The drainage department of a large city needs a wheeled pipe inspection crawler with a camera, to survey its big sewers without sending people in. It buys by public tender for several depots. Its own workshop will service the machines for ten years with ordinary tools and standard spare parts. This is a premium product: reliability and life count for more than price. About 150 a year are expected across such tenders.

The crews keep their reels. These hold 300 m of cable, 6.5 mm round, 45 g/m, 4.4 kN strong, with a 0.75 mm² power pair, two thin signal pairs and a screen. The maker fits the crawler's end of it.

The crawler works in sewage, grit and grease, in pipes tested free of explosive gas. Camera height is set before entry. The operator must see behind when reversing, measure cracks in the picture, and find the machine from the street with existing 512 Hz locators. A snagged cable must not tip it over.

The same machine will later inspect pipes down to DN 300 on small wheels, ordered separately. Whatever only the large pipes need must come off in the street without tools.

The maker mills, turns, cuts and bends sheet, welds, assembles and tests. Foundries, moulders, gear cutters, grinders, heat treaters, finishers and board assemblers supply it.

| Need | Target |
|---|---|
| Pipes, lens on the axis | DN 700 to DN 900 |
| Access opening | 800 mm clear |
| Mass without cable | 30 kg at most |
| Speed | 10 m/min at least |
| Pull, at a grip of 0.6 | 100 N at least |
| Recovery without power | wound back at 25 m/min; 1,000 N on the cable |
| View | full circle within 15 s; 120° each way from straight ahead |
| Water | IP68, 5 m for 1 h |
| Supply | 110 V DC at the reel, 150 W at the crawler |

The designer's answer:

**Where the lens has to stand**

A round pipe carries wide-set wheels up its sides. With 368 mm between the wheels' middles, the tyres touch about 200 mm off centre. The axis of a DN 700 pipe then lies √(350² − 200²) = 287 mm above the points of contact, or about 290 mm above the tyres' lowest points, and that of a DN 900 about 406 mm. The lens must cover that span.

A fixed mast would need a set of spacers. A single swinging arm would tip the camera by as much as it swings. I take a parallelogram instead: two sheet-steel links below and a channel-shaped spine above, with arms of 208 mm. A swing of 50° takes the lens from 280 to 442 mm, always level. A stop ends it there, 36 mm above the need, because above about 53° a head turned sideways could touch the upright lowering bail. The crew knows the pipe before entry, so a motor here would only add another sealed drive. Camera, nose block and half the arms, about 2.1 kg, load the lift with 2.1 × 9.81 × 0.208 = 4.3 N m. Two M6 screws clamp the links: 4 faces × 0.15 × 5 kN × 5 mm = 15 N m.

**One slim body, and legs without electrics**

The DN 300 work settles the layout. Motors in the legs would leave the body unable to drive alone, and would mean opening wet connectors in the street. So motors, electronics and camera belong to a narrow body, and the large-pipe carriage holds only gears.

The hull is milled from 6061 and is 78 mm wide. Two 26 mm gear motors lie lengthwise, side by side, in a room of 54 mm. Bevels turn the rear axles. Five equal gears a side, 48 teeth of module 1, link three axles 96 mm apart, so small wheels can go straight onto six driven ends. On the carriage only the middle pair is used. Four ends turn bare and their seals cost some torque, which I accept for the second use. At 9 N m a single key would press on its axle gear with 1,500 / (4 × 1.5) = 250 MPa, so each of these gears has two, at 125 MPa if they share alike.

In each leg a 24-tooth pinion drives a gear of 56, and from there two idlers of 39 lead to each wheel gear of 36. One idler in place of two would be 117 mm in pitch diameter against 58.5, and would nearly double the leg's depth there. The pinion sees 9 N m, or 500 N at 18 mm. Over 9 mm of face at module 1.5 that bends the teeth with 500 / (9 × 1.5 × 0.34) = 109 MPa, modest against the 300 MPa or so that case-hardened 16MnCr5 bears for long. The bevel pinion's teeth see more, about 240 MPa, and their life has yet to be worked out.

A slotted hub on the middle axle meets a floating dog on the leg's input shaft, which forgives small offsets. To part them, both tongues must stand upright. A knob on each leg, pressed while the wheels are rolled, drops a pin into the shaft at just that place. With two wing screws out as well, the body lifts off. The hubs stay on their axles, where a screw would need a hex key. So a ball plunger of 10 N holds each hub in a dimple of the axle. On the dimple's 45° flank, at a friction of 0.15, it lets go at 10 × tan 53.5° = 14 N, and the hub is pulled off by hand. In use the leg's dog keeps it from sliding off.

A saddle under the hull joins the legs. If the machine slides against the pipe wall, one leg may take its whole weight sideways, 300 N at the tyre. At the saddle that is 300 × 0.228 = 68 N m. The cross rib, 48 × 16 mm less two screw holes, sees 46 MPa.

**Pulling the cable, and being pulled by it**

The cable drags with 0.045 × 300 × 9.81 × 0.4 = 53 N. At a grip of 0.6 and 23 kg the tyres can pull 135 N, which takes 7.6 N m a side at a radius of 112 mm. Each motor gives 4.5 N m at 52 rpm. Through 2:1 and 1.5:1, less losses, about 11 N m reaches a side's wheels at 17.3 rpm, so they slip before the motor stalls. I choose 2.50-4 pneumatic tyres, which yield to grit and joints, on two-part acetal rims.

Wound back at 25 m/min through the whole gearbox, the motor would spin at 18,000 rpm. A clutch that opens without power therefore sits before the gearbox's last stage, and of the gearbox only that stage turns, at about 590 rpm.

At 1,000 N the epoxy on the cable's surface, 24 mm long, shears with 2 MPa, the plug's shoulder bears 17 MPa, and the two 6 mm pins between hull and saddle shear with 18 MPa.

**Power at the end of 300 m**

The power pair has 600 × 0.0175 / 0.75 = 14 Ω. Sending 24 V at 5 A would lose 70 V, so the 110 V goes all the way to a converter in the body. At 5 A it delivers 120 W and draws about 133 W. At 1.5 A the cable leaves 89 V, and the converter accepts 43 to 160 V. The wheel motors' drivers stand over a thermal pad and an aluminium bar screwed to both hull walls, which carries their heat out.

**A camera that turns without end**

Roll is endless, so wires pass a slip ring. Tilt reaches 145° each way, and its wires wind and unwind in a loop. Each axis has a 12 mm gear motor walking round a fixed gear: 0.12 N m × 80/18, less losses, gives 0.48 N m in roll, and × 72/18 gives 0.43 in tilt. Even if the head's 0.4 kg all sat at its front face, 33 mm out, it would ask 0.13 N m. The rest is for the seals. The fixed gears sit on tolerance rings that slip at a knock. Two lasers 51 mm apart give the picture its scale.

**Keeping sewage out**

Fifteen shaft seals, each with a lip toward either side, run on hardened and ground 420 stainless. O-rings close the covers. Body and camera are filled with gas through valves, and the leg gears are packed in grease.

**Making and servicing 150 a year**

Handed leg housings at 150 each do not carry two casting tools, and plate has no pores to leak. They are milled, like the hull and covers. Shafts are turned, gears hobbed, links and leg sheets laser cut. Tyres, motors, bearings, seals and optics are bought.

The two rear axles go into the hull first, then both motors on one bulkhead, then the idlers, the other axles and the side covers. Converter and controller follow from above. The top cover comes ready with spine, nose block, beacon, rear camera and their cables, and plugs in before it is lowered. Legs, saddle and wheels come next, then the camera, held by one screw from below, and last the tether. For service, the top cover opens the body. At the four bare ends, an axle collar comes off with its seal once four screws and the axle end's two bonded keys are out.

**Check against the brief**

- Lens on the axis, DN 700 to 900: met, 280 to 442 mm against 290 to 406.
- Access opening: met. The crawler is lowered by a folding steel bail, and its tyres' corners lie within a 690 mm circle; the rubber cable guard reaches further, but bends.
- Mass: 23 kg budgeted. My tally of parts comes nearer 26, still under 30; to be weighed.
- Speed: met, 17.3 × 2π × 0.106 = 11.5 m/min against 10, at the radius where the tyres touch a DN 700 pipe.
- Pull: 135 N by calculation, to be tested.
- Recovery: to be tested, both winding back and the 1,000 N pull. With the wheels blocked, that pull isn't met: the nose lifts at 131 N, and without power no sensor helps. The cable must pull on the carriage lower down, by a hitch that isn't in the model yet.
- View: 145° each way, met. A full circle takes about 12.4 s, to be tested with new seals.
- Water: to be tested. The shaft seals are rated for 1 bar.
- Supply: 133 W at 5 A, against 150. With every motor at its current limit the sum is 5.3 A, or about 141 W at the same efficiency. To be measured; if it is more, the drivers' limits must come down.
- DN 300: the bare body is 128 mm over its axle ends and 118 mm high, a diagonal of 174, which leaves room for wheels. Removal without tools: carriage and coupling hubs come off by hand, the hubs at about 14 N each. Whether a gritty hub still pulls off by hand has to be tested.
- Rear view, crack measuring and 512 Hz beacon: fitted; picture and range to be tested.
- Snagged cable: not met by the mechanics alone. The cable pulls 267 mm above the floor, so the nose lifts at about 226 × 0.155 / 0.267 = 131 N, less than the 135 N that the tyres can pull. So a slope sensor stops both drives at 25°, which depends on the controller's software. To be tested.
- Ten years' service: hex keys and pin spanners fit the screws and nuts. How long gears, bearings and seals last isn't worked out; for that the buyer must name the hours run in a year.
- Cost: not costed.

Other weak spots remain. At full height the camera cable bends tightly at the nose block, and its life there needs testing. How evenly the two keys of the rear and middle axle gears share their load needs a test too. The bevel pinion, with its long shank and two bearing seats, is no stock gear and must be cut to drawing, which misses the wish for standard spares. It must be split into a stock gear and a turned shank, at the price of one more joint, which has to be worked out for the motor's 4.5 N m.

The model that follows still shows the pinion in one piece and lacks the lower hitch, which holds up its release.

design.py (build123d, millimetres) builds the pieces and their assembly, and ends with product, the parts list, where each made piece names the folder of its shop programs. Part 1 of 4:

FILE: design.py
"""Sewer inspection crawler with a pan-and-tilt camera, on its large-pipe carriage.

The robot drives toward -y, and +x is its left. Pieces of the body are sized from the middle axle's centre, pieces of the
legs from the middle between the wheel axles, those of the camera from the nose socket, and those of the head from the
tilt axis. What sits on a cross shaft has that shaft as its z, counted outward from the robot's middle plane.
"""

import math

from build123d import *


# Skeleton
WHEELBASE, TRACK, TYRE_R = 310, 368, 112
AXLE_Y, AXLE_RISE, AXLE_PITCH = -30, 155, 96  # the middle axle, from the middle between the wheel axles
SOCKET_Y, CAMERA_Z, TILT_AT, TILT_RANGE = -138, 13, 114, 145
SIDES = (1, -1)
SIDE_NAME = {1: "left", -1: "right"}
UP, DOWN, AHEAD, ASTERN = (0, 0, 1), (0, 0, -1), (0, -1, 0), (0, 1, 0)

# ISO metric threads, ISO 273 clearance holes, DIN 6885 keyways (depth in shaft, in hub), O-ring grooves (width, depth)
PITCH = {1.6: 0.35, 2: 0.4, 2.5: 0.45, 3: 0.5, 4: 0.7, 5: 0.8, 6: 1}
CLEAR = {1.6: 1.8, 2: 2.2, 2.5: 2.7, 3: 3.4, 4: 4.5, 5: 5.5, 6: 6.6}
CAP_HEAD = {1.6: 3, 2: 3.8, 2.5: 4.5, 3: 5.5, 4: 7, 5: 8.5, 6: 10}
HEX_KEY = {1.6: 1.5, 2: 1.5, 2.5: 2, 3: 2.5, 4: 3, 5: 4, 6: 5}
KEYWAY = {3: (1.8, 1.4), 4: (2.5, 1.8), 5: (3, 2.3)}
GROOVE = {1: (1.5, 0.75), 1.5: (2, 1.15)}
LEAD_IN = 0.4  # at the mouths of bearing, seal and pin seats
INSERT_D, INSERT_FLAT, INSERT_L, KEY_CORNER = 14, 6.2, 8, 3.1  # contact inserts are clocked by a flat
SOCKET_RELIEF = 0.3  # camera and tether plug seat on their shoulders only: each socket's floor and insert stand back by this

# Hull
HULL_X, HULL_Y, HULL_Z = 39, 131, 31  # half sizes
ROOM_X, ROOM_FRONT, ROOM_REAR, ROOM_FLOOR, WALL_X = 27, -88, 122, -23, 31  # motor room and its walls
NOTCH_Y, NOTCH_Z, NOTCH_R, NOTCH_STEP = -96, -8, 14, 5  # the step at its foot takes a knock on the lowered camera
COVER_X, COLLAR_X, STUB_X = 44, 47, 64
AXLES = (-AXLE_PITCH, 0, AXLE_PITCH)
IDLERS = (-AXLE_PITCH / 2, AXLE_PITCH / 2)
BODY_MODULE, BODY_TEETH, BODY_FACE = 1, 48, (32.5, 38.5)
SIDE_SCREWS = [(y, z) for y in (-121, -72, -24, 24, 72, 121) for z in (-25, 25)]
COLLAR_SCREW_R, JOURNAL_SEAT_D = 21.2, 23.99
GEAR_KEY_AT, BEVEL_KEY_AT, STUB_KEY_AT, TWIN_KEYS = 36.5, 20, 58.6, (0, 180)  # two keys share a side's torque
STUB_THREAD, BEVEL_HUB_X, CIRCLIP_GROOVE, GEAR_SEAT, JOURNAL_AT = 8.5, 12.5, 1.1, (32, 41), 42
WALL_SEAT_D, JOURNAL_SLIP_D, AXLE_PLAY = 19.01, 24.01, 0.2  # an axle's outer rings slide in H7 seats, between the hull's wall and the collar's shoulder
END_FLOAT = 0.4  # each wheel shaft is located by its outer bearing; the inner one slides in an H7 seat
BODY_PIN_D, PIN_SLIP_D, BODY_PIN_L = 7.97, 8.02, 15.4  # the idlers' pins are tight in the hull and free in the cover
EARTH_SCREW = (0, 108, ROOM_FLOOR)  # on a spot that is masked in anodising
FILL_VALVE = (18, HULL_Y, 18)  # in the stern wall

# Drives
MOTOR_X, MOTOR_D, MOTOR_L, LAST_STAGE_L, CLUTCH_L, GEARBOX_L = 13.3, 26, 124, 23, 20, 18
MOTOR_Y, BULKHEAD_T, BULKHEAD_WALL, DECK_Z = 50, 24.5, 4, 21
PINION_END, PINION_SEAT_D = 7, 21.99  # the pinion's hub begins this far from the gearbox, in a 6900 bearing
BULKHEAD_SCREW_Y, BULKHEAD_SCREW_Z, DECK_SCREW_X, MOTOR_SCREW_R = 63, 15, 13.1, 8.5
BARS_Y, BAR_H = (-60, 36), 7
DRIVER_X, BRIDGE_Y, BRIDGE_W, PAD_T, PAD_GAP = 13, -40, 14, 0.5, 0.4  # the wheel drivers stand over the heat bridge
BEVEL_MODULE, BEVEL_PINION, BEVEL_WHEEL, BEVEL_SCREW_AT = 1.25, 16, 32, 30.25
SHELF_T, BRICK_W, BRICK_L, BRICK_H, BRICK_PITCH = 3, 36.8, 57.9, 12.7, 47.2  # the converter is a quarter brick, holes 26.2 x 47.2
CONVERTER_Y = BULKHEAD_SCREW_Y + BRICK_PITCH / 2
BULKHEAD_SCREWS = [(y, s * BULKHEAD_SCREW_Z) for y in (BULKHEAD_SCREW_Y - 9, BULKHEAD_SCREW_Y) for s in SIDES]
BRIDGE_SCREWS = [(BRIDGE_Y + s * 4, DECK_Z - BAR_H / 2) for s in SIDES]
WALL_SCREWS = BULKHEAD_SCREWS + BRIDGE_SCREWS + [(y, DECK_Z - BAR_H / 2) for y in BARS_Y]
SHELF_SCREWS = [(s * DECK_SCREW_X, BULKHEAD_SCREW_Y) for s in SIDES]
CONVERTER_SCREWS = [(x, y + BRICK_PITCH) for x, y in SHELF_SCREWS]
CONTROLLER = (42, -70, 40, 1.6)  # width, front, rear, thickness
CONTROLLER_SCREWS = [(s * DECK_SCREW_X, y) for s in SIDES for y in BARS_Y] + [(0, BRIDGE_Y)]

# Top of the body
TOP_X, FLANGE_X, FLANGE_Z, ROOF_Z, NOSE_Z = 25, 37, 35, 53, 54
STERN_X, STERN_FRONT, STERN_Y, STERN_Z = 34, 98, 138, 57
RAMP_END, CEILING_Z = -46, 50  # the roof slopes down under the spine's knuckle
TOP_SCREWS = [(s * 34, y) for s in SIDES for y in (-78, -18, 30, 66)]
STERN_SCREWS = [(s * 29.5, 125.5) for s in SIDES]
CAP_Y, CAP_T = -114, 5
LOCK_Y, NOSE_DEPTH, CAMERA_KEY_R = -127, 21, 17.5  # the camera's lock screw, socket and key pin
CAP_SCREWS = [(s * 15, CAP_Y - 4) for s in SIDES]
BEACON_X, BEACON_W, BEACON_Y, BEACON_H = 6.5, 10, (5, 97), 11.5  # on the roof, under the spine
BEACON_SCREWS, BEACON_LEAD = [(BEACON_X, y) for y in (30, 60)], (BEACON_X, 45)
BAIL_PIVOT, BAIL_ANGLE, BAIL_X, BAIL_T, BAIL_ARM, BAIL_H = (-39, 42), 8.5, 37.2, 3, 232, 20
BAIL_EYE, BAIL_SWING, BAIL_HEEL, BOW_H, LUG_T = 12.2, 115, 8, 8, 5.5  # the robot hangs at 105 degrees
BAIL_CRANK, CRANK_ANGLE, CRANK_R, REST_SPACER_L = (26, 92), 6, 15, 8  # the arms are set outward, so that the raised camera passes between them
BUSH_D, BUSH_L, BUSH_SINK, SPIGOT_BORE, SPIGOT_L = 12, 5.5, 0.8, 7, 2.5  # the bush's hollow spigot takes the load off its screw
ANCHOR_D, BAIL_ANCHOR, LINK_ANCHOR, BAIL_SPRING_X, BAIL_SPRING = 3, 20, (62, 46), 34.1, (5, 0.7)  # return springs: outside, wire
REAR_CAMERA, REAR_SPIGOT_D, REAR_SEAL_AT = (133.5, 44), 10, -8  # its spigot seals in a bore
TAIL_END, PLUG_END = 61, 114  # socket's mouth behind the hull, plug's end behind that
PLUG_L, PLUG_KEY_L, PLUG_KEY_D, PLUG_FLAT, NUT_REACH = 16, 8, 18.4, 8, 7  # the flat enters before the nut's thread, and that before the pins
GUARD_R, GUARD_BEND, GUARD_TAIL = 110, 65, 16
TETHER_D, POTTING_D, POTTING = 6.5, 12, (14, 38)
CONTACTS = 3.6, 6  # radius and number, round one in the middle for the screen

# Camera lift: links and spine are the arms of a parallelogram, which is set by hand and clamped by the links' rear screws
LINK_X, LINK_T, LINK_FRONT, LINK_REAR = 28, 3, (-128, 36.3), (80, 42.5)
LIFT_SWING, LINK_HEEL = 50, 13.5  # raises the camera by 162, and keeps a head turned sideways off the upright bail
LIFT_STOP = (91, LINK_REAR[1] - CAP_HEAD[4] / 2)
SHOULDER_D, SHOULDER_L, SHOULDER_SEAT, SLEEVE_D, SLEEVE_SEAT, LINK_WASHER_T, EYE_PLAY = 5, 10, 3.8, 8, 1.5, 1.5, 0.05
SPINE_X, SPINE_FOOT, SPINE_Z, SPINE_WALL, TONGUE_X, KNUCKLE_R = 15, 53.5, 69, 3, 9, 4.5
SPINE_REAR, SPINE_PIN_D, SIDE_PLAY, POST_Y = (119, 58), 4, 0.1, 99  # the spine straddles a post on the roof
NOSE_BACK, BROW_Y, BROW_Z = -99.5, -94.5, 36.5  # the nose block's rear face, and its brow over the hull's wall
GUIDE, GUIDE_L, GUIDE_R = (-10, 57.5), 26, 30
FEED_X, FEED_D, FEED_BORE, FEED_POTTING, WELL_D = -4, 4.7, 7, 7, 7.5  # the camera's cable is potted into nose block and post
FEED_FRONT, FEED_REAR = (-105, 41.5), (110.5, 59.5)  # where its bores meet the upright wells

# Carriage legs, counted outward from the middle plane
INNER_T, OUTER_T, LEG_IN, LEG_OUT, LEG_FLOOR = 2.5, 2, 108, 126, 118.5
LEG_INSIDE, LEG_OUTSIDE = LEG_IN - INNER_T, LEG_OUT + OUTER_T
INPUT_X, LOBED_X, LEG_TOP, KNOB_X, KNOB_H, KNOB_THREAD, LOCK_BASE_T = 90, 139, 189, 117, 5, 4, 1.5
LOCK_PIN_X, LOCK_TRAVEL, LOCK_SCREW_Y, LOCK_COLLAR, LOCK_SPRING = 121.6, 2.5, 8, 1.5, (6, 0.6, 9)  # spring: outside, wire, fitted length
SLOT_FLOOR, HUB_END, DOG_END, DOG_POCKET, DOG_WEB = 67.2, 74, 81, 76, 72  # an Oldham coupling: the dog floats 0.5 each way
CATCH_AT, CATCH_R, CATCH_L = 59.5, 15.2, 9  # the hub's ball plunger, set with thread locker: place along the axle, outer end, length
LEG_MODULE, LEG_FACE, PIN_FOOT_D, PIN_FOOT_L, PIN_SEAT_D = 1.5, (109, 118), 25, 6, 24.96  # the idlers' pins have a broad foot in a blind seat
PINION_TEETH, CENTRAL_TEETH, IDLER_TEETH, WHEEL_TEETH = 24, 56, 39, 36
APEX = (AXLE_Y, AXLE_RISE)
FEET = [(-WHEELBASE / 2, 0), (WHEELBASE / 2, 0)]
LEG_OUTLINE = [(-64, LEG_TOP, 22), (-66, 138, 40), (-82, 112, 40), (-103, 99, 7), (-105, 87, 10), (-146, 57, 30), (-163, 56, 7), (-168, 44, 10),
               (-193, 27, 25), (-207, 3, 8), (-198, -9, 10), (-184, -37, 30), (-150, -37, 10), (-136, -39, 7), (-130, -25, 10), (-100, -7, 40),
               (-72, -3, 8), (-62, 7, 15), (0, 36, 70), (62, 7, 15), (72, -3, 8), (100, -8, 40), (128, -27, 10), (135, -39, 7), (150, -37, 10),
               (183, -37, 30), (194, -8, 10), (201, 4, 8), (187, 27, 25), (165, 42, 10), (160, 53, 7), (143, 52, 20), (102, 79, 12), (92, 95, 7),
               (76, 96, 15), (50, 113, 30), (35, 145, 30), (6, 154, 15), (3, LEG_TOP, 20)]
SHEET_SCREWS = [(-95, 95), (-157, 49), (-198, 3), (-140, -32), (-74, 4), (0, 35), (74, 4), (139, -32), (192, 4), (155, 46), (88, 88)]
LOBED_SCREWS = [(-8, 172), (-57, 137), (26, 115), (-23, 79)]
INPUT_SCREWS, INPUT_SINK = [(-56.5, 131), (-57.5, 144), (-50.5, 176), (-12.5, 178), (-1, 157)], 5.2  # M5, all round the gear pocket
INPUT_TRACK = (18, 89, 97)  # of the input seal: diameter, from, to
FOOT_X, FOOT_W, FOOT_H = 78, 36, 12  # the input housing's foot on the saddle
APEX_DOWELS = [(-57, 155), (-4.5, 165)]  # through the leg, into input housing and lobed cover
SHEET_DOWELS = [(s * 189, 13) for s in SIDES]
(SLOT_DOWEL, ROUND_DOWEL), DOWEL_SLOT_L = SHEET_DOWELS, 5  # the front dowel places the inner sheet; the rear one, in a slot, only clocks it
TIGHT, FREE = -0.02, 0.02  # reamed holes for m6 dowels
LOBED_OUTLINE = [(-62, 187, 29), (-62, 148, 10), (-65, 131, 7), (-47, 124, 10), (-34, 98, 25), (-33, 84, 10), (-25, 71, 6), (-14, 71, 8), (22, 62, 26),
                 (30, 104, 12), (33, 120, 7), (18, 129, 10), (1, 156, 25), (0, 178, 7), (-13, 180, 6), (-21, 187, 14)]
RIB_OUTLINE = [(-46, 171, 15.5), (-46, 143, 13), (-31, 137, 6), (-14, 107, 8), (-16, 80, 12), (12, 80, 13), (12, 108, 10), (0, 114, 6), (-15, 143, 8), (-14, 171, 15)]
CAP_X, CAP_HOLE_D, CAP_SCREW_R, SEAL_HOUSING_X, SEAL_SCREW_R = 102, 30, 21.5, 137.5, 23.5
SADDLE_T, SADDLE_RIB = 4, 16
SADDLE_SCREWS = [(s * 98, y) for s in SIDES for y in (-18, 0, 18)]
SADDLE_DOWELS = [(x, y / 2) for x, y in SADDLE_SCREWS if y]
FOOT_SCREWS = [(s * 84, t * 11) for s in SIDES for t in SIDES]
BELLY_SCREWS, BELLY_PINS = [(0, -106), (0, ROOM_REAR + 4.5)], [(0, -80), (0, 80)]

# Wheels: 2.50-4 tyres on a two-part 4 inch rim, bead seat 100 x 48
RIM_D, BEAD_D, RIM_IN, RIM_SPLIT, RIM_WEB, RIM_OUT = 124, 100, 156, 170, 178, 215
BEAD_HALF, HUB_X, HUB_SCREW_R, RIM_SCREW_R, VALVE_X = 24, 141.5, 21, 43.5, 190
RIM_BACK, HUB_RECESS_D, RIM_SCREW_AT = 153, 56, 160.5  # the inner flange is as thick as the outer one
WHEEL_GEAR_KEY_AT, HUB_KEY_AT, PINION_KEY_AT, SLEEVE_AT = 114.25, 158, 112.7, LEG_FLOOR + 10
TREAD_BLOCKS = 36

# Camera, counted forward from the nose socket
NECK_END, COLLAR_END, HOUSING_END, SLOT_AT, FORK_END = 15.5, 52, 63, 73, 139
FORK_D, CHEEK_X, SLOT_X, GALLERY_X = 81, 36, 27.5, 32.1
GLAND_D, GLAND = 11.5, (28.3, 29.6)  # an O-ring on the wire trunnion, between the wet slot and the gallery
ROLL_SEAT_D, ROLL_WALL, ROLL_FLOOR, ROLL_MOTOR_AT, AXIS_BOARD_AT, THIN_BOARD = 31.99, 34, 36, 37.5, 48, 1.2
MOTOR_PLATE_SCREWS = [(s * 10, 22.5) for s in SIDES]
ROLL_SEAL_AT, SHOULDER_AT, SPACER_AT, PAIR_AT, PLATE_AT, SLIP_RING_AT = 20.2, 21, 28, 38, 46, 48  # the stack on the spindle
SPINDLE_END = PLATE_AT - 0.2  # short of the end plate, which so clamps the inner rings
COLLAR_THREAD, HOUSING_THREAD = (43.5, 33.5), (ROLL_WALL, 42)  # M66 x 1
CAMERA_MODULE, CAMERA_PINION, ROLL_TEETH, TILT_TEETH, TILT_BORE = 0.5, 18, 80, 72, 9
ROLL_FACE, TILT_FACE, CAMERA_PINION_FACE = (29.7, 33.7), (17, 19.6), (3.7, 6.5)
ROLL_MOTOR_Y = CAMERA_MODULE * (ROLL_TEETH + CAMERA_PINION) / 2
MICRO_SCREW, MICRO_PILOT, MICRO_GEARBOX, MICRO_L = 4.5, 4.2, 12.5, 27.5
FORK_FLOOR, MOTOR_ROOM = 69, 5.8
LINER_END, LINER_EYE = 16.2, 18  # the head's wires leave the liner sideways, and coil round it like a clock spring
FORK_SCREWS = [(x, y) for x in (-21.6, 21.6) for y in (-24.5, 24.5)]
FILL_AT, PIVOT_SCREW_R = 76, 14
GAS_WAY_X, STOP_R, STOP_SEAT_X = -30, 15.5, 31.5

# Head, counted forward from the tilt axis
HEAD_X, HEAD_CORNER, HEAD_Y, HEAD_BACK, HEAD_FRONT, BEZEL_FRONT = 27, 30.5, 37, -34, 23.7, 33
GASKET_T, BEZEL_BACK = 1, 24.5  # four bosses stop the bezel when the gasket is squeezed by a fifth
CAVITY_X, CAVITY_BACK, CARRIER_T, CARRIER_X, CARRIER_Y, CARRIER_FRONT = 20, -27, 1.5, 13, (-26, 24), 17
TILT_MOTOR_ANGLE = -66  # below the optical axis
BEZEL_SCREWS = [(x, y) for x in (-23.5, 23.5) for y in (-25, 25)]
LAMPS = [(x, y) for x in (-14.1, -4.7, 4.7, 14.1) for y in (-27, 27)]
LASERS = [(-18, 18), (18, -18)]
LAMP_BOARD_SCREWS = [(16, 17.5), (-16, -17.5)]
CARRIER_SCREWS, CARRIER_HOLE = [(-4, 19.5), (7, 19.5)], 3.8  # wide holes, to set the mesh of the tilt gears
CLIP, CLIP_REACH, CLIP_T, BUNDLE_D = (*CARRIER_SCREWS[1], CAVITY_BACK + CARRIER_T), 9, 0.4, 2.8  # holds the outer end of the wires' spiral
ZOOM_SCREWS = [(2, -9), (2, 9)]
WINDOW_AT, LENS_AT, LASER_WINDOW_AT = 27, 28, 31.8

# Plugs on the boards: name, JST series and ways, middle, turn, nets from pin 1 on
CAMERA_NETS = "+24V +12V GND CANH CANL VIDEO VIDEO_RETURN"
HEAD_NETS = "+24V LAMP- +12V GND VIDEO VIDEO_RETURN TILT+ TILT- +3V3 TILT_ANGLE ZOOM LASER- LAMP_HEAT"
CONTROLLER_PLUGS = {"J1": ("Converter", "VH2", (0, 24), 0, "VIN GND"), "J2": ("Tether", "PH5", (13, 26.5), 0, "CANH CANL PICTURE_P PICTURE_N SCREEN"),
                    "J3": ("Camera", "PH7", (0, -66.6), 0, "+24V_FUSED +12V_FUSED GND CANH CANL VIDEO VIDEO_RETURN"),
                    "J4": ("Left motor", "XH6", (10.5, -51), 180, "LEFT+ LEFT- +3V3 GND LEFT_A LEFT_B"),
                    "J5": ("Right motor", "XH6", (-10.5, -51), 0, "RIGHT+ RIGHT- +3V3 GND RIGHT_A RIGHT_B"),
                    "J6": ("Left clutch", "PH2", (15, 17), 0, "+24V_CLUTCH LEFT_CLUTCH-"), "J7": ("Right clutch", "PH2", (-16, 17), 0, "+24V_CLUTCH RIGHT_CLUTCH-"),
                    "J8": ("Beacon", "PH2", (-8.5, 15), 90, "+12V_AUX BEACON-"), "J9": ("Rear camera", "PH3", (-11, 25.5), 0, "+12V_AUX GND REAR_VIDEO")}
AXIS_PLUGS = {"J1": ("Slip ring", "SH7", (13, 19), 0, CAMERA_NETS), "J2": ("Roll motor", "SH2", (-16, 16), 0, "ROLL+ ROLL-"), "J3": ("Head", "SH13", (19, 0.5), 90, HEAD_NETS.replace("+12V", "+12V_FUSED"))}
LAMP_PLUGS = {"J1": ("Head", "SH13", (4, 18.5), 0, HEAD_NETS), "J2": ("Zoom block", "SH5", (0, 25), 0, "+12V GND VIDEO VIDEO_RETURN ZOOM"),
              "J3": ("Tilt motor", "SH2", (9.4, -27), 0, "TILT+ TILT-"), "J4": ("Tilt sensor", "SH3", (-8.2, 18.5), 0, "+3V3 GND TILT_ANGLE")}


def polar(r, angle, about=(0, 0)):
    return about[0] + r * math.cos(math.radians(angle)), about[1] + r * math.sin(math.radians(angle))


def circle_of(r, count, first=0, about=(0, 0)):
    return [polar(r, first + k * 360 / count, about) for k in range(count)]


def on_bail(along, above):
    return polar(above, BAIL_ANGLE + 90, polar(along, BAIL_ANGLE, BAIL_PIVOT))


def gear_row(foot):
    """Centres of the two idlers between the central gear and a wheel gear."""
    whole = CENTRAL_TEETH + 4 * IDLER_TEETH + WHEEL_TEETH
    shares = [(CENTRAL_TEETH + k * IDLER_TEETH) / whole for k in (1, 3)]
    return [(foot[0] * f, CENTRAL[1] * (1 - f)) for f in shares]


SPINE_FRONT = tuple(front + top - rear for front, top, rear in zip(LINK_FRONT, SPINE_REAR, LINK_REAR))
CHANNEL_X = SPINE_X - SPINE_WALL
CENTRAL = polar(LEG_MODULE * (PINION_TEETH + CENTRAL_TEETH) / 2, -60, APEX)
LEG_IDLERS = [centre for foot in FEET for centre in gear_row(foot)]
BAIL_REST = on_bail(141, -(BAIL_H + CAP_HEAD[5]) / 2)
BOW_X = BAIL_X + (BAIL_CRANK[1] - BAIL_CRANK[0]) * math.tan(math.radians(CRANK_ANGLE))
MOTOR_SCREWS = circle_of(MOTOR_SCREW_R, 4, 45)
PINS = circle_of(*CONTACTS) + [(0, 0)]
BAIL_SPRING_L = math.dist(on_bail(BAIL_ANCHOR, 0), LINK_ANCHOR) - ANCHOR_D
PLATE_SCREWS, SLIP_RING_SCREWS = (circle_of(9.4, 3, first) for first in (30, 90))
AXIS_BOARD_SCREWS = circle_of(27.5, 3, 30)
TILT_MOTOR = polar(CAMERA_MODULE * (TILT_TEETH + CAMERA_PINION) / 2, TILT_MOTOR_ANGLE)  # forward, up


# Sketches and holes

def outline(*points):
    """A face through corners (u, v). A third number rounds the corner, or chamfers it if negative."""
    area = sum(p[0] * q[1] - p[1] * q[0] for p, q in zip(points, points[1:] + points[:1]))
    points = points if area > 0 else points[::-1]
    corners = []
    for before, here, after in zip(points[-1:] + points[:-1], points, points[1:] + points[:1]):
        at, size = Vector(here[:2]), here[2] if len(here) > 2 else 0
        back, on = (Vector(before[:2]) - at).normalized(), (Vector(after[:2]) - at).normalized()
        half = math.radians(back.get_angle(on)) / 2
        leg = size / math.tan(half) if size > 0 else -size
        crown = at + (back + on).normalized() * (size / math.sin(half) - size) if size > 0 else None
        corners.append((at + back * leg, crown, at + on * leg))
    edges = []
    for (start, crown, end), following in zip(corners, corners[1:] + corners[:1]):
        if (end - start).length > 1e-6:
            edges.append(Edge.make_line(start, end) if crown is None else Edge.make_three_point_arc(start, crown, end))
        if (following[0] - end).length > 1e-6:
            edges.append(Edge.make_line(end, following[0]))
    return Face(Wire(edges))


def oblong(u0, u1, v0, v1, corner=0):
    return outline((u0, v0, corner), (u1, v0, corner), (u1, v1, corner), (u0, v1, corner))


def both_sides(half):
    """A face from the corners of its right half."""
    return outline(*half, *((-p[0], *p[1:]) for p in half[::-1]))


def disc(d, centre=(0, 0)):
    return Face(Wire.make_circle(d / 2)).moved(Pos(*centre))


def half_section(*points):
    """The section of a turned piece, through corners (diameter, z)."""
    return Plane.XZ * outline(*((p[0] / 2, *p[1:]) for p in points))


def ring_section(bore, outside, z0, z1, edge=0):
    return half_section((bore, z0), (outside, z0, -edge), (outside, z1, -edge), (bore, z1))


def level(z):
    return Plane.XY.offset(z)


def flank(x):
    """The plane across X, with sketch coordinates (y, z)."""
    return Plane.YZ.offset(x)


def facing(point, way):
    return Plane(origin=point, z_dir=way).location


def at_level(z, points):
    return [(u, v, z) for u, v in points]


def at_flank(x, points):
    return [(x, y, z) for y, z in points]


def cloud(circles, blend):
    """Overlapping circles (diameter, centre), with their cusps rounded."""
    with BuildSketch(mode=Mode.PRIVATE) as shape:
        for d, centre in circles:
            with Locations(centre):
                Circle(d / 2)
        on_rim = lambda v: sum(abs(math.dist((v.X, v.Y), centre) - d / 2) < 1e-4 for d, centre in circles)
        fillet([v for v in shape.vertices() if on_rim(v) > 1], blend)
    return shape.sketch.face()


def groove_along(line):
    """The groove for a 1.5 mm O-ring along the rim of a face."""
    half = GROOVE[1.5][0] / 2
    inner, outer = sorted((line.outer_wire().offset_2d(s * half) for s in SIDES), key=lambda wire: wire.length)
    return Face(outer, [inner])


def cutter(*points):
    return Solid.revolve(half_section(*points), 360, Axis.Z)


def plain(d, depth):
    return cutter((0, 0), (d, 0), (d, -depth), (0, -depth))


def seat_bore(d, depth, lead=LEAD_IN):
    return cutter((0, 0), (d + 2 * lead, 0), (d, -lead), (d, -depth), (0, -depth))


def tapped(m, depth):
    """A blind thread, with its tap drill going two pitches deeper."""
    core, floor = m - PITCH[m], -depth - 2 * PITCH[m]
    return cutter((0, 0), (m, 0), (m, -depth), (core, -depth), (core, floor), (0, floor - core / 2 * math.tan(math.radians(20))))


def countersunk(m, depth):
    return cutter((0, 0), (2.24 * m, 0), (CLEAR[m], (CLEAR[m] - 2.24 * m) / 2), (CLEAR[m], -depth), (0, -depth))


def counterbored(m, depth, sink):
    return cutter((0, 0), (CAP_HEAD[m] + 0.5, 0), (CAP_HEAD[m] + 0.5, -sink), (CLEAR[m], -sink), (CLEAR[m], -depth), (0, -depth))


def face_groove(bore, cord):
    width, depth = GROOVE[cord]
    return Solid.revolve(ring_section(bore + cord - width, bore + cord + width, -depth, 0), 360, Axis.Z)


def holes(hole, way, points):
    """Cuts a hole into the piece at each point of a face that looks along way."""
    add([hole.moved(facing(point, way)) for point in points], mode=Mode.SUBTRACT)


def key_outline(width, length):
    return oblong(-width / 2, width / 2, -length / 2, length / 2, width / 2)


def shaft_keyway(d, width, length, z, turns=(0,)):
    for turn in turns:
        extrude(Rot(0, 0, turn) * (flank(d / 2 - KEYWAY[width][0]) * Pos(0, z) * key_outline(width, length)), width + 3, mode=Mode.SUBTRACT)


def hub_keyway(d, width, z0, z1, turns=(0,)):
    for turn in turns:
        extrude(level(z0) * Rot(0, 0, turn) * oblong(0, d / 2 + KEYWAY[width][1], -width / 2, width / 2), z1 - z0, mode=Mode.SUBTRACT)


def gear_bore(d, z0, z1):
    """A bore with a lead-in at both ends."""
    holes(seat_bore(d, z1 - z0), UP, [(0, 0, z1)])
    holes(seat_bore(d, z1 - z0), DOWN, [(0, 0, z0)])


def key_shape(d, flat):
    """The section of a plug or insert that goes in one way only: a round with a flat toward +y, blended for the end mill."""
    with BuildSketch(mode=Mode.PRIVATE) as shape:
        Circle(d / 2)
        add(oblong(-d, d, flat, d), mode=Mode.SUBTRACT)
        fillet(shape.vertices().group_by(Axis.Y)[-1], KEY_CORNER)
    return shape.sketch.face()


def insert_shape(play=0):
    return key_shape(INSERT_D - play, INSERT_FLAT - play / 2)


def d_shape(d, flat):
    """A round with one flat, that far from its axis, toward +y."""
    half = math.sqrt(d * d / 4 - flat * flat)
    return Face(Wire([Edge.make_three_point_arc((-half, flat), (0, -d / 2), (half, flat)), Edge.make_line((half, flat), (-half, flat))]))


def backlash(module):
    return 0.1 * module + 0.02


def tooth_angle(module, teeth, r):
    """Half the angle that an involute tooth of 20 degrees takes up at radius r."""
    involute = lambda a: math.tan(a) - a
    pitch_r, pressure = module * teeth / 2, math.radians(20)
    roll = math.acos(min(pitch_r * math.cos(pressure) / r, 1))
    return math.degrees((math.pi * module / 2 - backlash(module)) / (2 * pitch_r) + involute(pressure) - involute(roll))


def gear_outline(module, teeth):
    root, middle, tip = (module * (teeth / 2 + k) for k in (-1.25, 0, 1))
    edges = []
    for k in range(teeth):
        spot = lambda r, s, n=k: polar(r, n * 360 / teeth + s * tooth_angle(module, teeth, r))
        edges += [Edge.make_three_point_arc(spot(root, -1), spot(middle, -1), spot(tip, -1)), Edge.make_line(spot(tip, -1), spot(tip, 1)),
                  Edge.make_three_point_arc(spot(tip, 1), spot(middle, 1), spot(root, 1)), Edge.make_line(spot(root, 1), spot(root, -1, k + 1))]
    return Face(Wire(edges))


def spur_teeth(module, teeth, face):
    extrude(level(face[0]) * gear_outline(module, teeth), face[1] - face[0])


def bevel_gaps(teeth, mate, first):
    """The tooth gaps of a straight bevel gear whose cone has its apex at the origin."""
    cone = math.atan2(teeth, mate)
    virtual = teeth / math.cos(cone)
    pitch_point, outward = Vector(BEVEL_MODULE * teeth / 2, 0, BEVEL_MODULE * mate / 2), Vector(math.cos(cone), 0, -math.sin(cone))
    pitch_r = BEVEL_MODULE * virtual / 2
    side = [polar(r, 180 / virtual - tooth_angle(BEVEL_MODULE, virtual, r)) for r in (pitch_r + k * BEVEL_MODULE for k in (-1.25, -0.4, 0.4, 1.25))]
    spots = [pitch_point + outward * (u - pitch_r) + Vector(0, v, 0) for u, v in side + [(u, -v) for u, v in side[::-1]]]
    gap = Solid.make_loft([Wire.make_polygon([p * f for p in spots]) for f in (0.62, 1.05)], ruled=True)
    return [gap.rotate(Axis.Z, (k + first) * 360 / teeth) for k in range(teeth)]


# Body

def gear_case(d, blend):
    return cloud([(d, (y, 0)) for y in AXLES + IDLERS], blend)


def side_seal_line():
    return gear_case(55.2, 7)


def top_seal_line():
    return oblong(-ROOM_X - 2.2, ROOM_X + 2.2, ROOM_FRONT - 2.2, ROOM_REAR + 2.2, 8.7)


def make_hull():
    with BuildPart() as hull:
        extrude(flank(-HULL_X) * outline((-HULL_Y, -HULL_Z, -2), (HULL_Y, -HULL_Z, -1), (HULL_Y, HULL_Z, -1), (-HULL_Y, HULL_Z, -7)), 2 * HULL_X)
        extrude(level(ROOM_FLOOR) * oblong(-ROOM_X, ROOM_X, ROOM_FRONT, ROOM_REAR, 6.5), 2 * HULL_Z, mode=Mode.SUBTRACT)
        for z, back in ((NOTCH_Z, NOSE_BACK + 0.2), (NOTCH_Z + NOTCH_STEP, NOTCH_Y)):
            extrude(level(z) * both_sides([(TOP_X + 0.2, -HULL_Y), (TOP_X + 0.2, back, NOTCH_R)]), 2 * HULL_Z, mode=Mode.SUBTRACT)
        extrude(level(HULL_Z) * groove_along(top_seal_line()), GROOVE[1.5][1], DOWN, mode=Mode.SUBTRACT)
        for s in SIDES:
            out = (s, 0, 0)
            extrude(flank(s * WALL_X) * gear_case(51.2, 9), HULL_X - WALL_X, out, mode=Mode.SUBTRACT)
            extrude(flank(s * HULL_X) * groove_along(side_seal_line()), GROOVE[1.5][1], (-s, 0, 0), mode=Mode.SUBTRACT)
            holes(plain(22, AXLE_PLAY), out, [(s * WALL_X, y, 0) for y in AXLES])
            holes(seat_bore(WALL_SEAT_D, WALL_X - ROOM_X, 0.3), out, [(s * (WALL_X - AXLE_PLAY), y, 0) for y in AXLES])
            holes(plain(16, WALL_X - ROOM_X + 1), out, [(s * WALL_X, AXLES[0], 0)])  # the front seat is blind: clears axle and inner ring
            holes(seat_bore(BODY_PIN_D, WALL_X - ROOM_X, 0.3), out, [(s * (WALL_X - 0.5), y, 0) for y in IDLERS])
            holes(plain(13, 0.5), out, [(s * WALL_X, y, 0) for y in IDLERS])  # clears the needle cups
            holes(countersunk(3, WALL_X - ROOM_X), out, at_flank(s * WALL_X, WALL_SCREWS))
            holes(tapped(3, 7), out, at_flank(s * HULL_X, SIDE_SCREWS))
        holes(tapped(3, 7), UP, at_level(HULL_Z, TOP_SCREWS + STERN_SCREWS))
        holes(tapped(5, 9), DOWN, at_level(-HULL_Z, BELLY_SCREWS))
        holes(seat_bore(6.1, 5, 0.8), DOWN, at_level(-HULL_Z, BELLY_PINS))
        holes(plain(CLEAR[4], HULL_Z + NOTCH_Z), UP, [(0, LOCK_Y, NOTCH_Z)])  # a hex key reaches the camera lock from below
        holes(plain(5, HULL_Y - ROOM_REAR), ASTERN, [FILL_VALVE])
        holes(plain(20, HULL_Y - ROOM_REAR), ASTERN, [(0, HULL_Y, 0)])  # M20 x 1.5 for the tail socket
        holes(face_groove(22.5, 1.5), ASTERN, [(0, HULL_Y, 0)])
        holes(tapped(3, 5.3), UP, [EARTH_SCREW])
    return hull.part


def make_side_cover():
    with BuildPart() as cover:
        corners = [(a * (HULL_Y - u), b * (HULL_Z - v), 5) for a, b in ((1, 1), (-1, 1), (-1, -1), (1, -1)) for u, v in ((0, 7), (7, 0))[::a * b]]
        extrude(level(HULL_X) * outline(*corners), COVER_X - HULL_X)
        chamfer(cover.edges().group_by(Axis.Z)[-1], 1.5)
        axles = [(y, 0, COVER_X) for y in AXLES]
        holes(plain(30, COVER_X - HULL_X), UP, axles)
        holes(face_groove(47, 1), UP, axles)
        holes(plain(2.5, COVER_X - HULL_X), UP, at_level(COVER_X, [p for y in AXLES for p in circle_of(COLLAR_SCREW_R, 4, 45, (y, 0))]))
        holes(counterbored(3, COVER_X - HULL_X, 3), UP, at_level(COVER_X, SIDE_SCREWS))
        holes(seat_bore(PIN_SLIP_D, 4, 0.3), DOWN, [(y, 0, HULL_X) for y in IDLERS])
    return cover.part


def make_axle_collar():
    with BuildPart() as collar:
        revolve(half_section((JOURNAL_SLIP_D, JOURNAL_AT, -0.3), (29.96, JOURNAL_AT, -0.4), (29.96, COVER_X), (50, COVER_X), (50, COLLAR_X, -0.5), (33, COLLAR_X), (33, 50), (24, 53.5), (12.6, 53.5),
                             (12.6, 52), (19, 52), (19, 48, -LEAD_IN), (JOURNAL_SLIP_D, 48)), Axis.Z)  # seats of a 6901 bearing and a 12 x 19 seal
        holes(countersunk(2.5, COLLAR_X - COVER_X), UP, at_level(COLLAR_X, circle_of(COLLAR_SCREW_R, 4, 45)))
    return collar.part


def stub_axle(inner_end):
    start, end = GEAR_SEAT
    revolve(half_section(*inner_end, (10, start), (12, start), (12, end), (15.5, end), (15.5, JOURNAL_AT), (12, JOURNAL_AT), (12, STUB_X, -0.6), (0, STUB_X)), Axis.Z)
    shaft_keyway(12, 4, 8, GEAR_KEY_AT, TWIN_KEYS)
    shaft_keyway(12, 4, 10, STUB_KEY_AT, TWIN_KEYS)
    holes(tapped(5, STUB_THREAD), UP, [(0, 0, STUB_X)])


def make_stub_axle():
    with BuildPart() as axle:
        stub_axle([(0, ROOM_X), (10, ROOM_X, -0.5)])
        for s in SIDES:
            holes(cutter((0, 0), (3.8, 0), (0, -1.9)), (0, s, 0), [(0, s * 6.5, CATCH_AT)])  # dimples for the coupling hub's catch, whichever way round it goes on
    return axle.part


def make_drive_axle():
    with BuildPart() as axle:
        end, groove = BEVEL_HUB_X - 2.5, BEVEL_HUB_X - CIRCLIP_GROOVE
        stub_axle([(0, end), (10, end, -0.4), (10, groove), (9.6, groove), (9.6, BEVEL_HUB_X), (10, BEVEL_HUB_X)])  # DIN 471 groove
        shaft_keyway(10, 3, 14, BEVEL_KEY_AT, TWIN_KEYS)
    return axle.part


def make_axle_gear():
    with BuildPart() as gear:
        spur_teeth(BODY_MODULE, BODY_TEETH, BODY_FACE)
        extrude(level(BODY_FACE[1]) * disc(21), GEAR_SEAT[1] - BODY_FACE[1])
        gear_bore(11.98, BODY_FACE[0], GEAR_SEAT[1])
        hub_keyway(12, 4, BODY_FACE[0], GEAR_SEAT[1], TWIN_KEYS)
    return gear.part


def make_body_idler():
    with BuildPart() as gear:
        spur_teeth(BODY_MODULE, BODY_TEETH, BODY_FACE)
        extrude(level(WALL_X + 0.1) * disc(17), HULL_X - WALL_X - 0.2)
        gear_bore(11.98, WALL_X + 0.1, HULL_X - 0.1)  # HK0808 needle cup
    return gear.part


def make_body_idler_pin():
    with BuildPart() as pin:  # the needles' track, with short chamfers for long lands
        revolve(ring_section(0, 8, ROOM_X, ROOM_X + BODY_PIN_L, 0.2), Axis.Z)
    return pin.part


def make_bulkhead():
    with BuildPart() as block:  # carries both gear motors, and each bevel pinion in two bearings
        extrude(oblong(-ROOM_X + 0.02, ROOM_X - 0.02, ROOM_FLOOR, DECK_Z, -1), BULKHEAD_T)
        for s in SIDES:
            x = s * MOTOR_X
            holes(seat_bore(JOURNAL_SEAT_D, 6), UP, [(x, 0, BULKHEAD_T)])  # 6901, whose shoulder takes the pinion's thrust
            holes(seat_bore(PINION_SEAT_D, BULKHEAD_T - 6 - BULKHEAD_WALL, 0.3), UP, [(x, 0, BULKHEAD_T - 6)])
            holes(seat_bore(10, BULKHEAD_WALL), DOWN, [(x, 0, 0)])
            holes(plain(CLEAR[2.5], BULKHEAD_WALL), DOWN, [(x + u, v, 0) for u, v in MOTOR_SCREWS])
            holes(plain(CLEAR[3], -ROOM_FLOOR - 8), AHEAD, [(x, ROOM_FLOOR, AXLE_PITCH - BEVEL_SCREW_AT - MOTOR_Y)])  # to the pinion's set screw
            holes(tapped(3, 7), (s, 0, 0), [(s * ROOM_X, z, y - MOTOR_Y) for y, z in BULKHEAD_SCREWS])
        holes(tapped(3, 5.3), ASTERN, [(x, DECK_Z, y - MOTOR_Y) for x, y in SHELF_SCREWS])
    return block.part


def make_cross_bar():
    with BuildPart() as bar:
        Box(2 * ROOM_X - 0.04, 8, BAR_H)
        for s in SIDES:
            holes(tapped(3, 7), (s, 0, 0), [(s * ROOM_X, 0, 0)])
            holes(plain(3, BAR_H), UP, [(s * DECK_SCREW_X, 0, BAR_H / 2)])
    return bar.part


def make_heat_bridge():
    with BuildPart() as bridge:  # leads the wheel drivers' heat into both walls of the hull
        extrude(level(DECK_Z - BAR_H) * oblong(-ROOM_X + 0.02, ROOM_X - 0.02, BRIDGE_Y - BRIDGE_W / 2, BRIDGE_Y + BRIDGE_W / 2), BAR_H - PAD_GAP)
        for s in SIDES:
            holes(tapped(3, 7), (s, 0, 0), at_flank(s * ROOM_X, BRIDGE_SCREWS))
        holes(plain(3, BAR_H), UP, [(0, BRIDGE_Y, DECK_Z)])
    return bridge.part


def make_converter_shelf():
    with BuildPart() as shelf:
        extrude(oblong(-19, 19, CONVERTER_Y - 29, CONVERTER_Y + 29, 2), SHELF_T)  # leads the converter's heat into bulkhead and hull
        holes(plain(CLEAR[3], SHELF_T), UP, at_level(SHELF_T, SHELF_SCREWS))
        holes(plain(3, SHELF_T), UP, at_level(SHELF_T, CONVERTER_SCREWS))
    return shelf.part


def make_top_cover():
    with BuildPart() as cover:
        front = NOTCH_Y + 0.2
        extrude(level(HULL_Z) * both_sides([(FLANGE_X, front, 3), (FLANGE_X, HULL_Y - 8, 3), (STERN_X, HULL_Y - 1)]), FLANGE_Z - HULL_Z)
        wall = [(TOP_X, front), (TOP_X, 66, 4), (LINK_X, 72, 2), (LINK_X, STERN_FRONT, 3.2), (STERN_X, STERN_FRONT, 1), (STERN_X, STERN_Y, 1)]
        extrude(level(HULL_Z) * both_sides(wall), ROOF_Z - HULL_Z)
        extrude(flank(-TOP_X) * outline((front, FLANGE_Z), (RAMP_END, ROOF_Z), (front, ROOF_Z)), 2 * TOP_X, mode=Mode.SUBTRACT)
        top = SPINE_Z - SPINE_WALL - 0.5
        extrude(flank(0) * outline((POST_Y, ROOF_Z), (132, ROOF_Z), (132, 61), (120, top), (POST_Y, top)), CHANNEL_X - SIDE_PLAY, both=True)
        y, z = BAIL_PIVOT
        lug = outline((y - 30, HULL_Z), (y - 30, FLANGE_Z), (y - 10, z + 10.5, 10), (y + 11, z + 10.5, 10), (y + 11, HULL_Z))
        for s in SIDES:
            out = (s, 0, 0)
            extrude(level(ROOF_Z) * oblong(s * 20, s * STERN_X, STERN_FRONT, STERN_Y, 1), STERN_Z - ROOF_Z)
            extrude(level(SPINE_REAR[1] - 3.2) * oblong(s * 20, s * STERN_X, SPINE_REAR[0] - 4, STERN_SCREWS[0][1]), 5, mode=Mode.SUBTRACT)  # lets the spine's pin in
            extrude(flank(s * FLANGE_X) * lug, LUG_T, (-s, 0, 0))
            extrude(flank(s * FLANGE_X) * (disc(BUSH_D, BAIL_PIVOT) - disc(SPIGOT_BORE, BAIL_PIVOT)), SPIGOT_L, (-s, 0, 0), mode=Mode.SUBTRACT)
            holes(plain(4, LUG_T), out, [(s * FLANGE_X, y, z)])
            for hole in (seat_bore(SLEEVE_D + FREE, SLEEVE_SEAT, 0.2), tapped(6, 13.1)):
                holes(hole, out, [(s * LINK_X, *LINK_REAR)])
            holes(tapped(4, 6.1), out, [(s * LINK_X, *LIFT_STOP)])
            holes(tapped(5, 9), out, [(s * STERN_X, *BAIL_REST)])
            holes(countersunk(3, 11), out, [(s * STERN_X, *REAR_CAMERA)])
        # The ceiling steps up under the ramp; above the converter, two bosses take the links' screws
        plain_side, boss_side = [(19, 66, 7)], [(11, 75, 6), (11, 90, 6), (19, 101, 7)]
        for start, ceiling, side in ((ROOM_FRONT, FLANGE_Z, plain_side), (-81, 37.2, plain_side), (-72, 41, boss_side), (-61, 45, boss_side), (RAMP_END, CEILING_Z, boss_side)):
            extrude(level(HULL_Z) * both_sides([(22, start, 6.5), (22, 58, 7), *side, (19, ROOM_REAR, 6.5)]), ceiling - HULL_Z, mode=Mode.SUBTRACT)
        extrude(Plane.XZ.offset(-STERN_Y) * oblong(-24, 24, REAR_CAMERA[1] - 7, REAR_CAMERA[1] + 7, 3.2), 9, mode=Mode.SUBTRACT)  # rear camera
        holes(seat_bore(REAR_SPIGOT_D, STERN_Y - 9 - ROOM_REAR, 0.8), ASTERN, [(0, STERN_Y - 9, REAR_CAMERA[1])])
        holes(plain(CLEAR[3], FLANGE_Z - HULL_Z), UP, at_level(FLANGE_Z, TOP_SCREWS))
        holes(counterbored(3, STERN_Z - HULL_Z, 7), UP, at_level(STERN_Z, STERN_SCREWS))
        for hole in (plain(CLEAR[3], ROOF_Z - CEILING_Z), plain(8.1, GROOVE[1][1])):  # each with an O-ring under the beacon
            holes(hole, UP, at_level(ROOF_Z, [*BEACON_SCREWS, BEACON_LEAD]))
        holes(seat_bore(SPINE_PIN_D + TIGHT, 2 * CHANNEL_X, 0.3), (1, 0, 0), [(CHANNEL_X - SIDE_PLAY, *SPINE_REAR)])
        holes(plain(WELL_D, top - 2 - CEILING_Z), DOWN, [(FEED_X, FEED_REAR[0], CEILING_Z)])
        holes(plain(FEED_BORE, FEED_REAR[0] - POST_Y), AHEAD, [(FEED_X, POST_Y, FEED_REAR[1])])
    return cover.part

def make_spine():
    """The lift's upper arm: a channel over cable and beacon, with a knuckle in front and a fork behind."""
    (y, z), r = SPINE_FRONT, KNUCKLE_R
    heel = (SPINE_REAR[0] + r * math.tan(math.radians(LIFT_SWING / 2)), SPINE_FOOT)
    knuckle = [(-67, SPINE_FOOT, 8), (y + 1, z - r, r), (y - r, z - r, r - 0.1), (y - r, z + r, r - 0.1), (y + 1, z + r, r), (-62, 58.5, 6.5)]
    with BuildPart() as spine:
        extrude(flank(0) * outline(*knuckle, (-50, SPINE_Z), (110, SPINE_Z), polar(11, LIFT_SWING, heel), (*heel, r)), SPINE_X, both=True)
        for s in SIDES:
            bevel = outline((s * (SPINE_X - 3), SPINE_Z), (s * SPINE_X, SPINE_Z), (s * SPINE_X, SPINE_Z - 3))
            extrude(Plane.XZ * bevel, 140, both=True, mode=Mode.SUBTRACT)
        extrude(both_sides([(TONGUE_X, y - 2 * r), (TONGUE_X, -69, 5.5), (SPINE_X, -63), (SPINE_X, STERN_Y)]), SPINE_Z, mode=Mode.INTERSECT)
        for start, ceiling in ((-59, 58.5), (-49, SPINE_Z - SPINE_WALL), (109, SPINE_Z)):
            extrude(both_sides([(CHANNEL_X, start, 5.5), (CHANNEL_X, STERN_Y)]), ceiling, mode=Mode.SUBTRACT)
        holes(plain(SPINE_PIN_D + EYE_PLAY, 2 * SPINE_X), (1, 0, 0), at_flank(SPINE_X, [SPINE_FRONT, SPINE_REAR]))
        holes(plain(CLEAR[3], 2 * SPINE_X), (1, 0, 0), [(SPINE_X, *GUIDE)])
    return spine.part


def make_cable_guide():
    """A shoe in the spine. The cable slides over its crown, which keeps the bend wide; the spine's back clocks it."""
    (y, z), half, side = GUIDE, GUIDE_L / 2, CHANNEL_X - 0.02
    with BuildPart() as guide:
        extrude(flank(0) * outline((y - half, SPINE_FOOT), (y + half, SPINE_FOOT), (y + half, z), (y, z + 6, GUIDE_R), (y - half, z)), side, both=True)
        extrude(flank(0) * oblong(y - half, y + half, SPINE_FOOT, SPINE_Z - SPINE_WALL - 0.1), side)
        for s in SIDES:
            holes(tapped(3, 6), (s, 0, 0), [(s * CHANNEL_X, y, z)])
    return guide.part


def make_nose_block():
    (y, z), r = SPINE_FRONT, KNUCKLE_R
    ear = [(BROW_Y, BROW_Z), (y + r, z - 2, r), (y + r, z + r, r), (y - 2, z + r, 8), (y - 9, NOSE_Z, 6.5)]
    with BuildPart() as nose:
        extrude(flank(0) * outline((SOCKET_Y, NOTCH_Z), (BROW_Y, NOTCH_Z), *ear, (-HULL_Y, NOSE_Z, 2), (-HULL_Y, 42, 7), (SOCKET_Y, 33, 3)), TOP_X, both=True)
        foot = both_sides([(TOP_X, SOCKET_Y, 2), (TOP_X, NOSE_BACK, NOTCH_R)])
        extrude(level(NOTCH_Z) * (oblong(-HULL_X, HULL_X, SOCKET_Y - 1, y) - foot), BROW_Z - NOTCH_Z, UP, mode=Mode.SUBTRACT)
        extrude(both_sides([(TONGUE_X + SIDE_PLAY, BROW_Y), (TONGUE_X + SIDE_PLAY, 0)]), SPINE_Z, mode=Mode.SUBTRACT)
        holes(seat_bore(SPINE_PIN_D + TIGHT, 2 * TOP_X, 0.3), (1, 0, 0), [(TOP_X, y, z)])
        # The neck's O-ring passes the lock hole untouched in the wide bore, and is led into the narrow one by a 20 degree cone
        floor, end = NOSE_DEPTH + SOCKET_RELIEF, SOCKET_Y - NOSE_BACK + 2
        holes(cutter((0, 0), (29, 0), (26, -1.5), (26, -14.25), (24, -17), (24, -floor), (12, -floor), (12, end), (0, end)), AHEAD, [(0, SOCKET_Y, CAMERA_Z)])
        extrude(Plane((0, SOCKET_Y + floor, CAMERA_Z), (1, 0, 0), AHEAD) * insert_shape(), INSERT_L, ASTERN, mode=Mode.SUBTRACT)
        holes(plain(WELL_D, NOSE_Z - CAMERA_Z), UP, [(FEED_X, FEED_FRONT[0], NOSE_Z)])
        holes(plain(FEED_BORE, BROW_Y - FEED_FRONT[0]), ASTERN, [(FEED_X, BROW_Y, FEED_FRONT[1])])
        holes(seat_bore(3.05, 9), AHEAD, [(0, SOCKET_Y, CAMERA_Z - CAMERA_KEY_R)])
        holes(plain(4, 10), DOWN, [(0, LOCK_Y, NOTCH_Z)])
        holes(tapped(3, 6), UP, at_level(NOSE_Z, CAP_SCREWS))
        for s in SIDES:
            for hole in (seat_bore(SHOULDER_D + EYE_PLAY, SHOULDER_SEAT, 0.3), tapped(4, SHOULDER_SEAT + 9)):
                holes(hole, (s, 0, 0), [(s * TOP_X, *LINK_FRONT)])
    return nose.part


def make_nose_cap():
    with BuildPart() as cap:
        extrude(oblong(-22, 22, CAP_Y - 13, CAP_Y + 13, 3), CAP_T)
        chamfer(cap.edges().group_by(Axis.Z)[-1], 1)
        holes(countersunk(3, CAP_T), UP, at_level(CAP_T, CAP_SCREWS))
    return cap.part


def make_link():
    """The lift's lower arm. Its heel lands on the head of the stop screw at the end of the swing."""
    heel = [(*polar(7, LIFT_SWING, LINK_REAR), 1), (*polar(LINK_HEEL, LIFT_SWING, LINK_REAR), 0.8)]
    with BuildPart() as link:
        extrude(outline((87, 36, 6), (87, 45.5, 3), *heel, (-121, 54, 3), (-134, 41, 4), (-134, 31.2, 4), (-123, 31.2, 5), (-107, 39, 6), (-71, 41, 20), (68, 41, 3), (73, 36, 3)), LINK_T)
        holes(plain(SHOULDER_D + EYE_PLAY, LINK_T), UP, [(*LINK_FRONT, LINK_T)])
        holes(plain(SLEEVE_D + EYE_PLAY, LINK_T), UP, [(*LINK_REAR, LINK_T)])
        holes(plain(ANCHOR_D, LINK_T), UP, [(*LINK_ANCHOR, LINK_T)])
    return link.part


def bail_arm():
    """One arm from the bow round the pivot and back, as (along, above). The flat of its heel lands on the hull at the end of the swing."""
    h, height, down = BAIL_H / 2, BAIL_PIVOT[1] - HULL_Z, 270 - BAIL_ANGLE - BAIL_SWING
    flat = lambda reach: polar(reach, down - 90, polar(height, down))
    heel = [(6, h, 10), (*flat(BAIL_HEEL), 1), (*flat(-1.5), 6)]
    return [(BAIL_ARM, BOW_H / 2), (200, h - 1, 60), *heel, (-h, -h, h - 0.2), (75, -h, 20), (98, -14, 5), (106, -h, 5), (160, -h, 80), (BAIL_ARM, -BOW_H / 2)]


def make_bail():
    (start, end), mitre = BAIL_CRANK, BAIL_T * math.tan(math.radians(CRANK_ANGLE / 2))
    inside = [(BAIL_X, -BAIL_H), (BAIL_X, start, CRANK_R + BAIL_T), (BOW_X, end, CRANK_R), (BOW_X, BAIL_ARM)]
    outside = [(BOW_X + BAIL_T, BAIL_ARM), (BOW_X + BAIL_T, end - mitre, CRANK_R + BAIL_T), (BAIL_X + BAIL_T, start - mitre, CRANK_R), (BAIL_X + BAIL_T, -BAIL_H)]
    with BuildPart() as bail:
        extrude(flank(0) * outline(*bail_arm()), BOW_X + BAIL_T, (1, 0, 0))
        extrude(outline(*inside, *outside), BAIL_H, both=True, mode=Mode.INTERSECT)
        holes(plain(BAIL_EYE, BAIL_T), (1, 0, 0), [(BAIL_X + BAIL_T, 0, 0)])
        holes(plain(ANCHOR_D, BAIL_T), (1, 0, 0), [(BAIL_X + BAIL_T, BAIL_ANCHOR, 0)])
        mirror(about=Plane.YZ)
        revolve(Plane.XZ.offset(-BAIL_ARM) * oblong(BOW_X, BOW_X + BAIL_T, -BOW_H / 2, BOW_H / 2), Axis((0, BAIL_ARM, 0), UP), 180)
    return bail.part


def make_bail_bush():
    with BuildPart() as bush:
        bore, journal = SPIGOT_BORE + 0.5, BUSH_D - 0.04
        revolve(half_section((0, 0.3), (bore, 0.3), (bore, -SPIGOT_L), (journal, -SPIGOT_L, -0.2), (journal, BUSH_L - 2), (15, BUSH_L - 2), (15, BUSH_L, -0.8),
                             (9.5, BUSH_L), (9.5, BUSH_L - BUSH_SINK), (0, BUSH_L - BUSH_SINK)), Axis.Z)
        holes(countersunk(4, BUSH_L), UP, [(0, 0, BUSH_L - BUSH_SINK)])
    return bush.part


def make_bail_spring():
    outside, wire = BAIL_SPRING
    return make_ring(outside - 2 * wire, outside, BAIL_SPRING_L)


def make_tail_socket():
    floor = TAIL_END - PLUG_L - SOCKET_RELIEF
    key = TAIL_END - PLUG_L + PLUG_KEY_L
    with BuildPart() as socket:
        revolve(half_section((10, -8.5, -0.5), (20, -8.5, -1), (20, -2.5), (17.6, -2.5), (17.6, 0), (32, 0, -0.5), (32, 7, -0.5), (26, 7), (26, TAIL_END - 13), (21.6, TAIL_END - 13),
                             (21.6, TAIL_END - 10.5), (24, TAIL_END - 10.5), (24, TAIL_END, -1), (20, TAIL_END), (19, TAIL_END - 1.4), (19, key), (10, key)), Axis.Z)  # M20 x 1.5 into the hull, M24 x 1.5 for the nut
        extrude(level(floor) * key_shape(PLUG_KEY_D, PLUG_FLAT), key - floor, UP, mode=Mode.SUBTRACT)
        extrude(level(floor) * insert_shape(), INSERT_L, DOWN, mode=Mode.SUBTRACT)
        for s in SIDES:
            extrude(oblong(s * 13.5, s * 20, -16, 16), 7, mode=Mode.SUBTRACT)  # spanner flats
    return socket.part


def make_tether_plug():
    with BuildPart() as plug:
        revolve(half_section((POTTING_D, -PLUG_L), (18.94, -PLUG_L, -1), (18.94, -6), (16.7, -6), (16.7, -4), (18.94, -4), (18.94, 0), (22, 0), (22, 4), (20, 4), (20, 82), (17, 86),
                             (17, PLUG_END, -0.5), (14, PLUG_END), (14, PLUG_END - 20), (8, PLUG_END - 20), (8, POTTING[1]), (POTTING_D, POTTING[1])), Axis.Z)
        extrude(level(-PLUG_L) * (disc(20) - key_shape(PLUG_KEY_D - 0.2, PLUG_FLAT - 0.03)), PLUG_KEY_L + 0.3, UP, mode=Mode.SUBTRACT)
        extrude(level(-PLUG_L) * insert_shape(), INSERT_L, UP, mode=Mode.SUBTRACT)
    return plug.part


def make_plug_nut():
    with BuildPart() as nut:
        revolve(half_section((24, -NUT_REACH), (24.6, -NUT_REACH), (24.6, -12, -0.5), (50, -12), (50, -5), (32, -5), (32, 31, -3), (20.2, 31), (20.2, 4), (22.5, 4), (22.5, 1.5), (24, 1.5)), Axis.Z)
        extrude(level(-12) * oblong(-20, 20, -18, 18), 43, mode=Mode.INTERSECT)
        holes(plain(3.5, 3), ASTERN, [(0, 16, 19)])  # for a pin spanner
    return nut.part


def make_guard_ferrule():
    with BuildPart() as ferrule:
        revolve(half_section((14, -12), (16, -12), (16, 2), (11, 8), (8.5, 8), (8.5, 0), (14, 0)), Axis.Z)
    return ferrule.part


def guard_line():
    """The guard's middle line, from its seat in the plug, drooping toward -y."""
    spot = lambda a: Vector(0, *polar(GUARD_R, a, (-GUARD_R, 0)))
    end = spot(GUARD_BEND)
    return Wire([Edge.make_line((0, 0, -20), spot(0)), Edge.make_three_point_arc(spot(0), spot(GUARD_BEND / 2), end),
                 Edge.make_line(end, end + Vector(0, *polar(GUARD_TAIL, GUARD_BEND + 90)))])


def make_bend_guard():
    with BuildPart() as guard:
        sweep(level(-20) * Face(Wire.make_circle(6.98), [Wire.make_circle(3.5)]), guard_line())
    return guard.part


def make_controller_board():
    width, front, rear, thickness = CONTROLLER
    with BuildPart() as board:
        extrude(oblong(-width / 2, width / 2, front, rear, 2), thickness)
        holes(plain(3.2, thickness), UP, at_level(thickness, CONTROLLER_SCREWS))
    return board.part


# Carriage

def handed(side):
    """Leaves the left piece as it is, and mirrors the right one."""
    if side < 0:
        mirror(about=Plane.YZ, mode=Mode.REPLACE)


def leg_pocket(wider=0, blend=4):
    gears = [(PINION_TEETH, APEX), (CENTRAL_TEETH, CENTRAL), *((IDLER_TEETH, c) for c in LEG_IDLERS), *((WHEEL_TEETH, c) for c in FEET)]
    return cloud([(LEG_MODULE * (teeth + 2) + 2 + wider, centre) for teeth, centre in gears], blend)


def leg_seal_line():
    return leg_pocket(4, 7)


def seal_housing_screws():
    return [p for foot in FEET for p in circle_of(SEAL_SCREW_R, 3, 90, foot)]
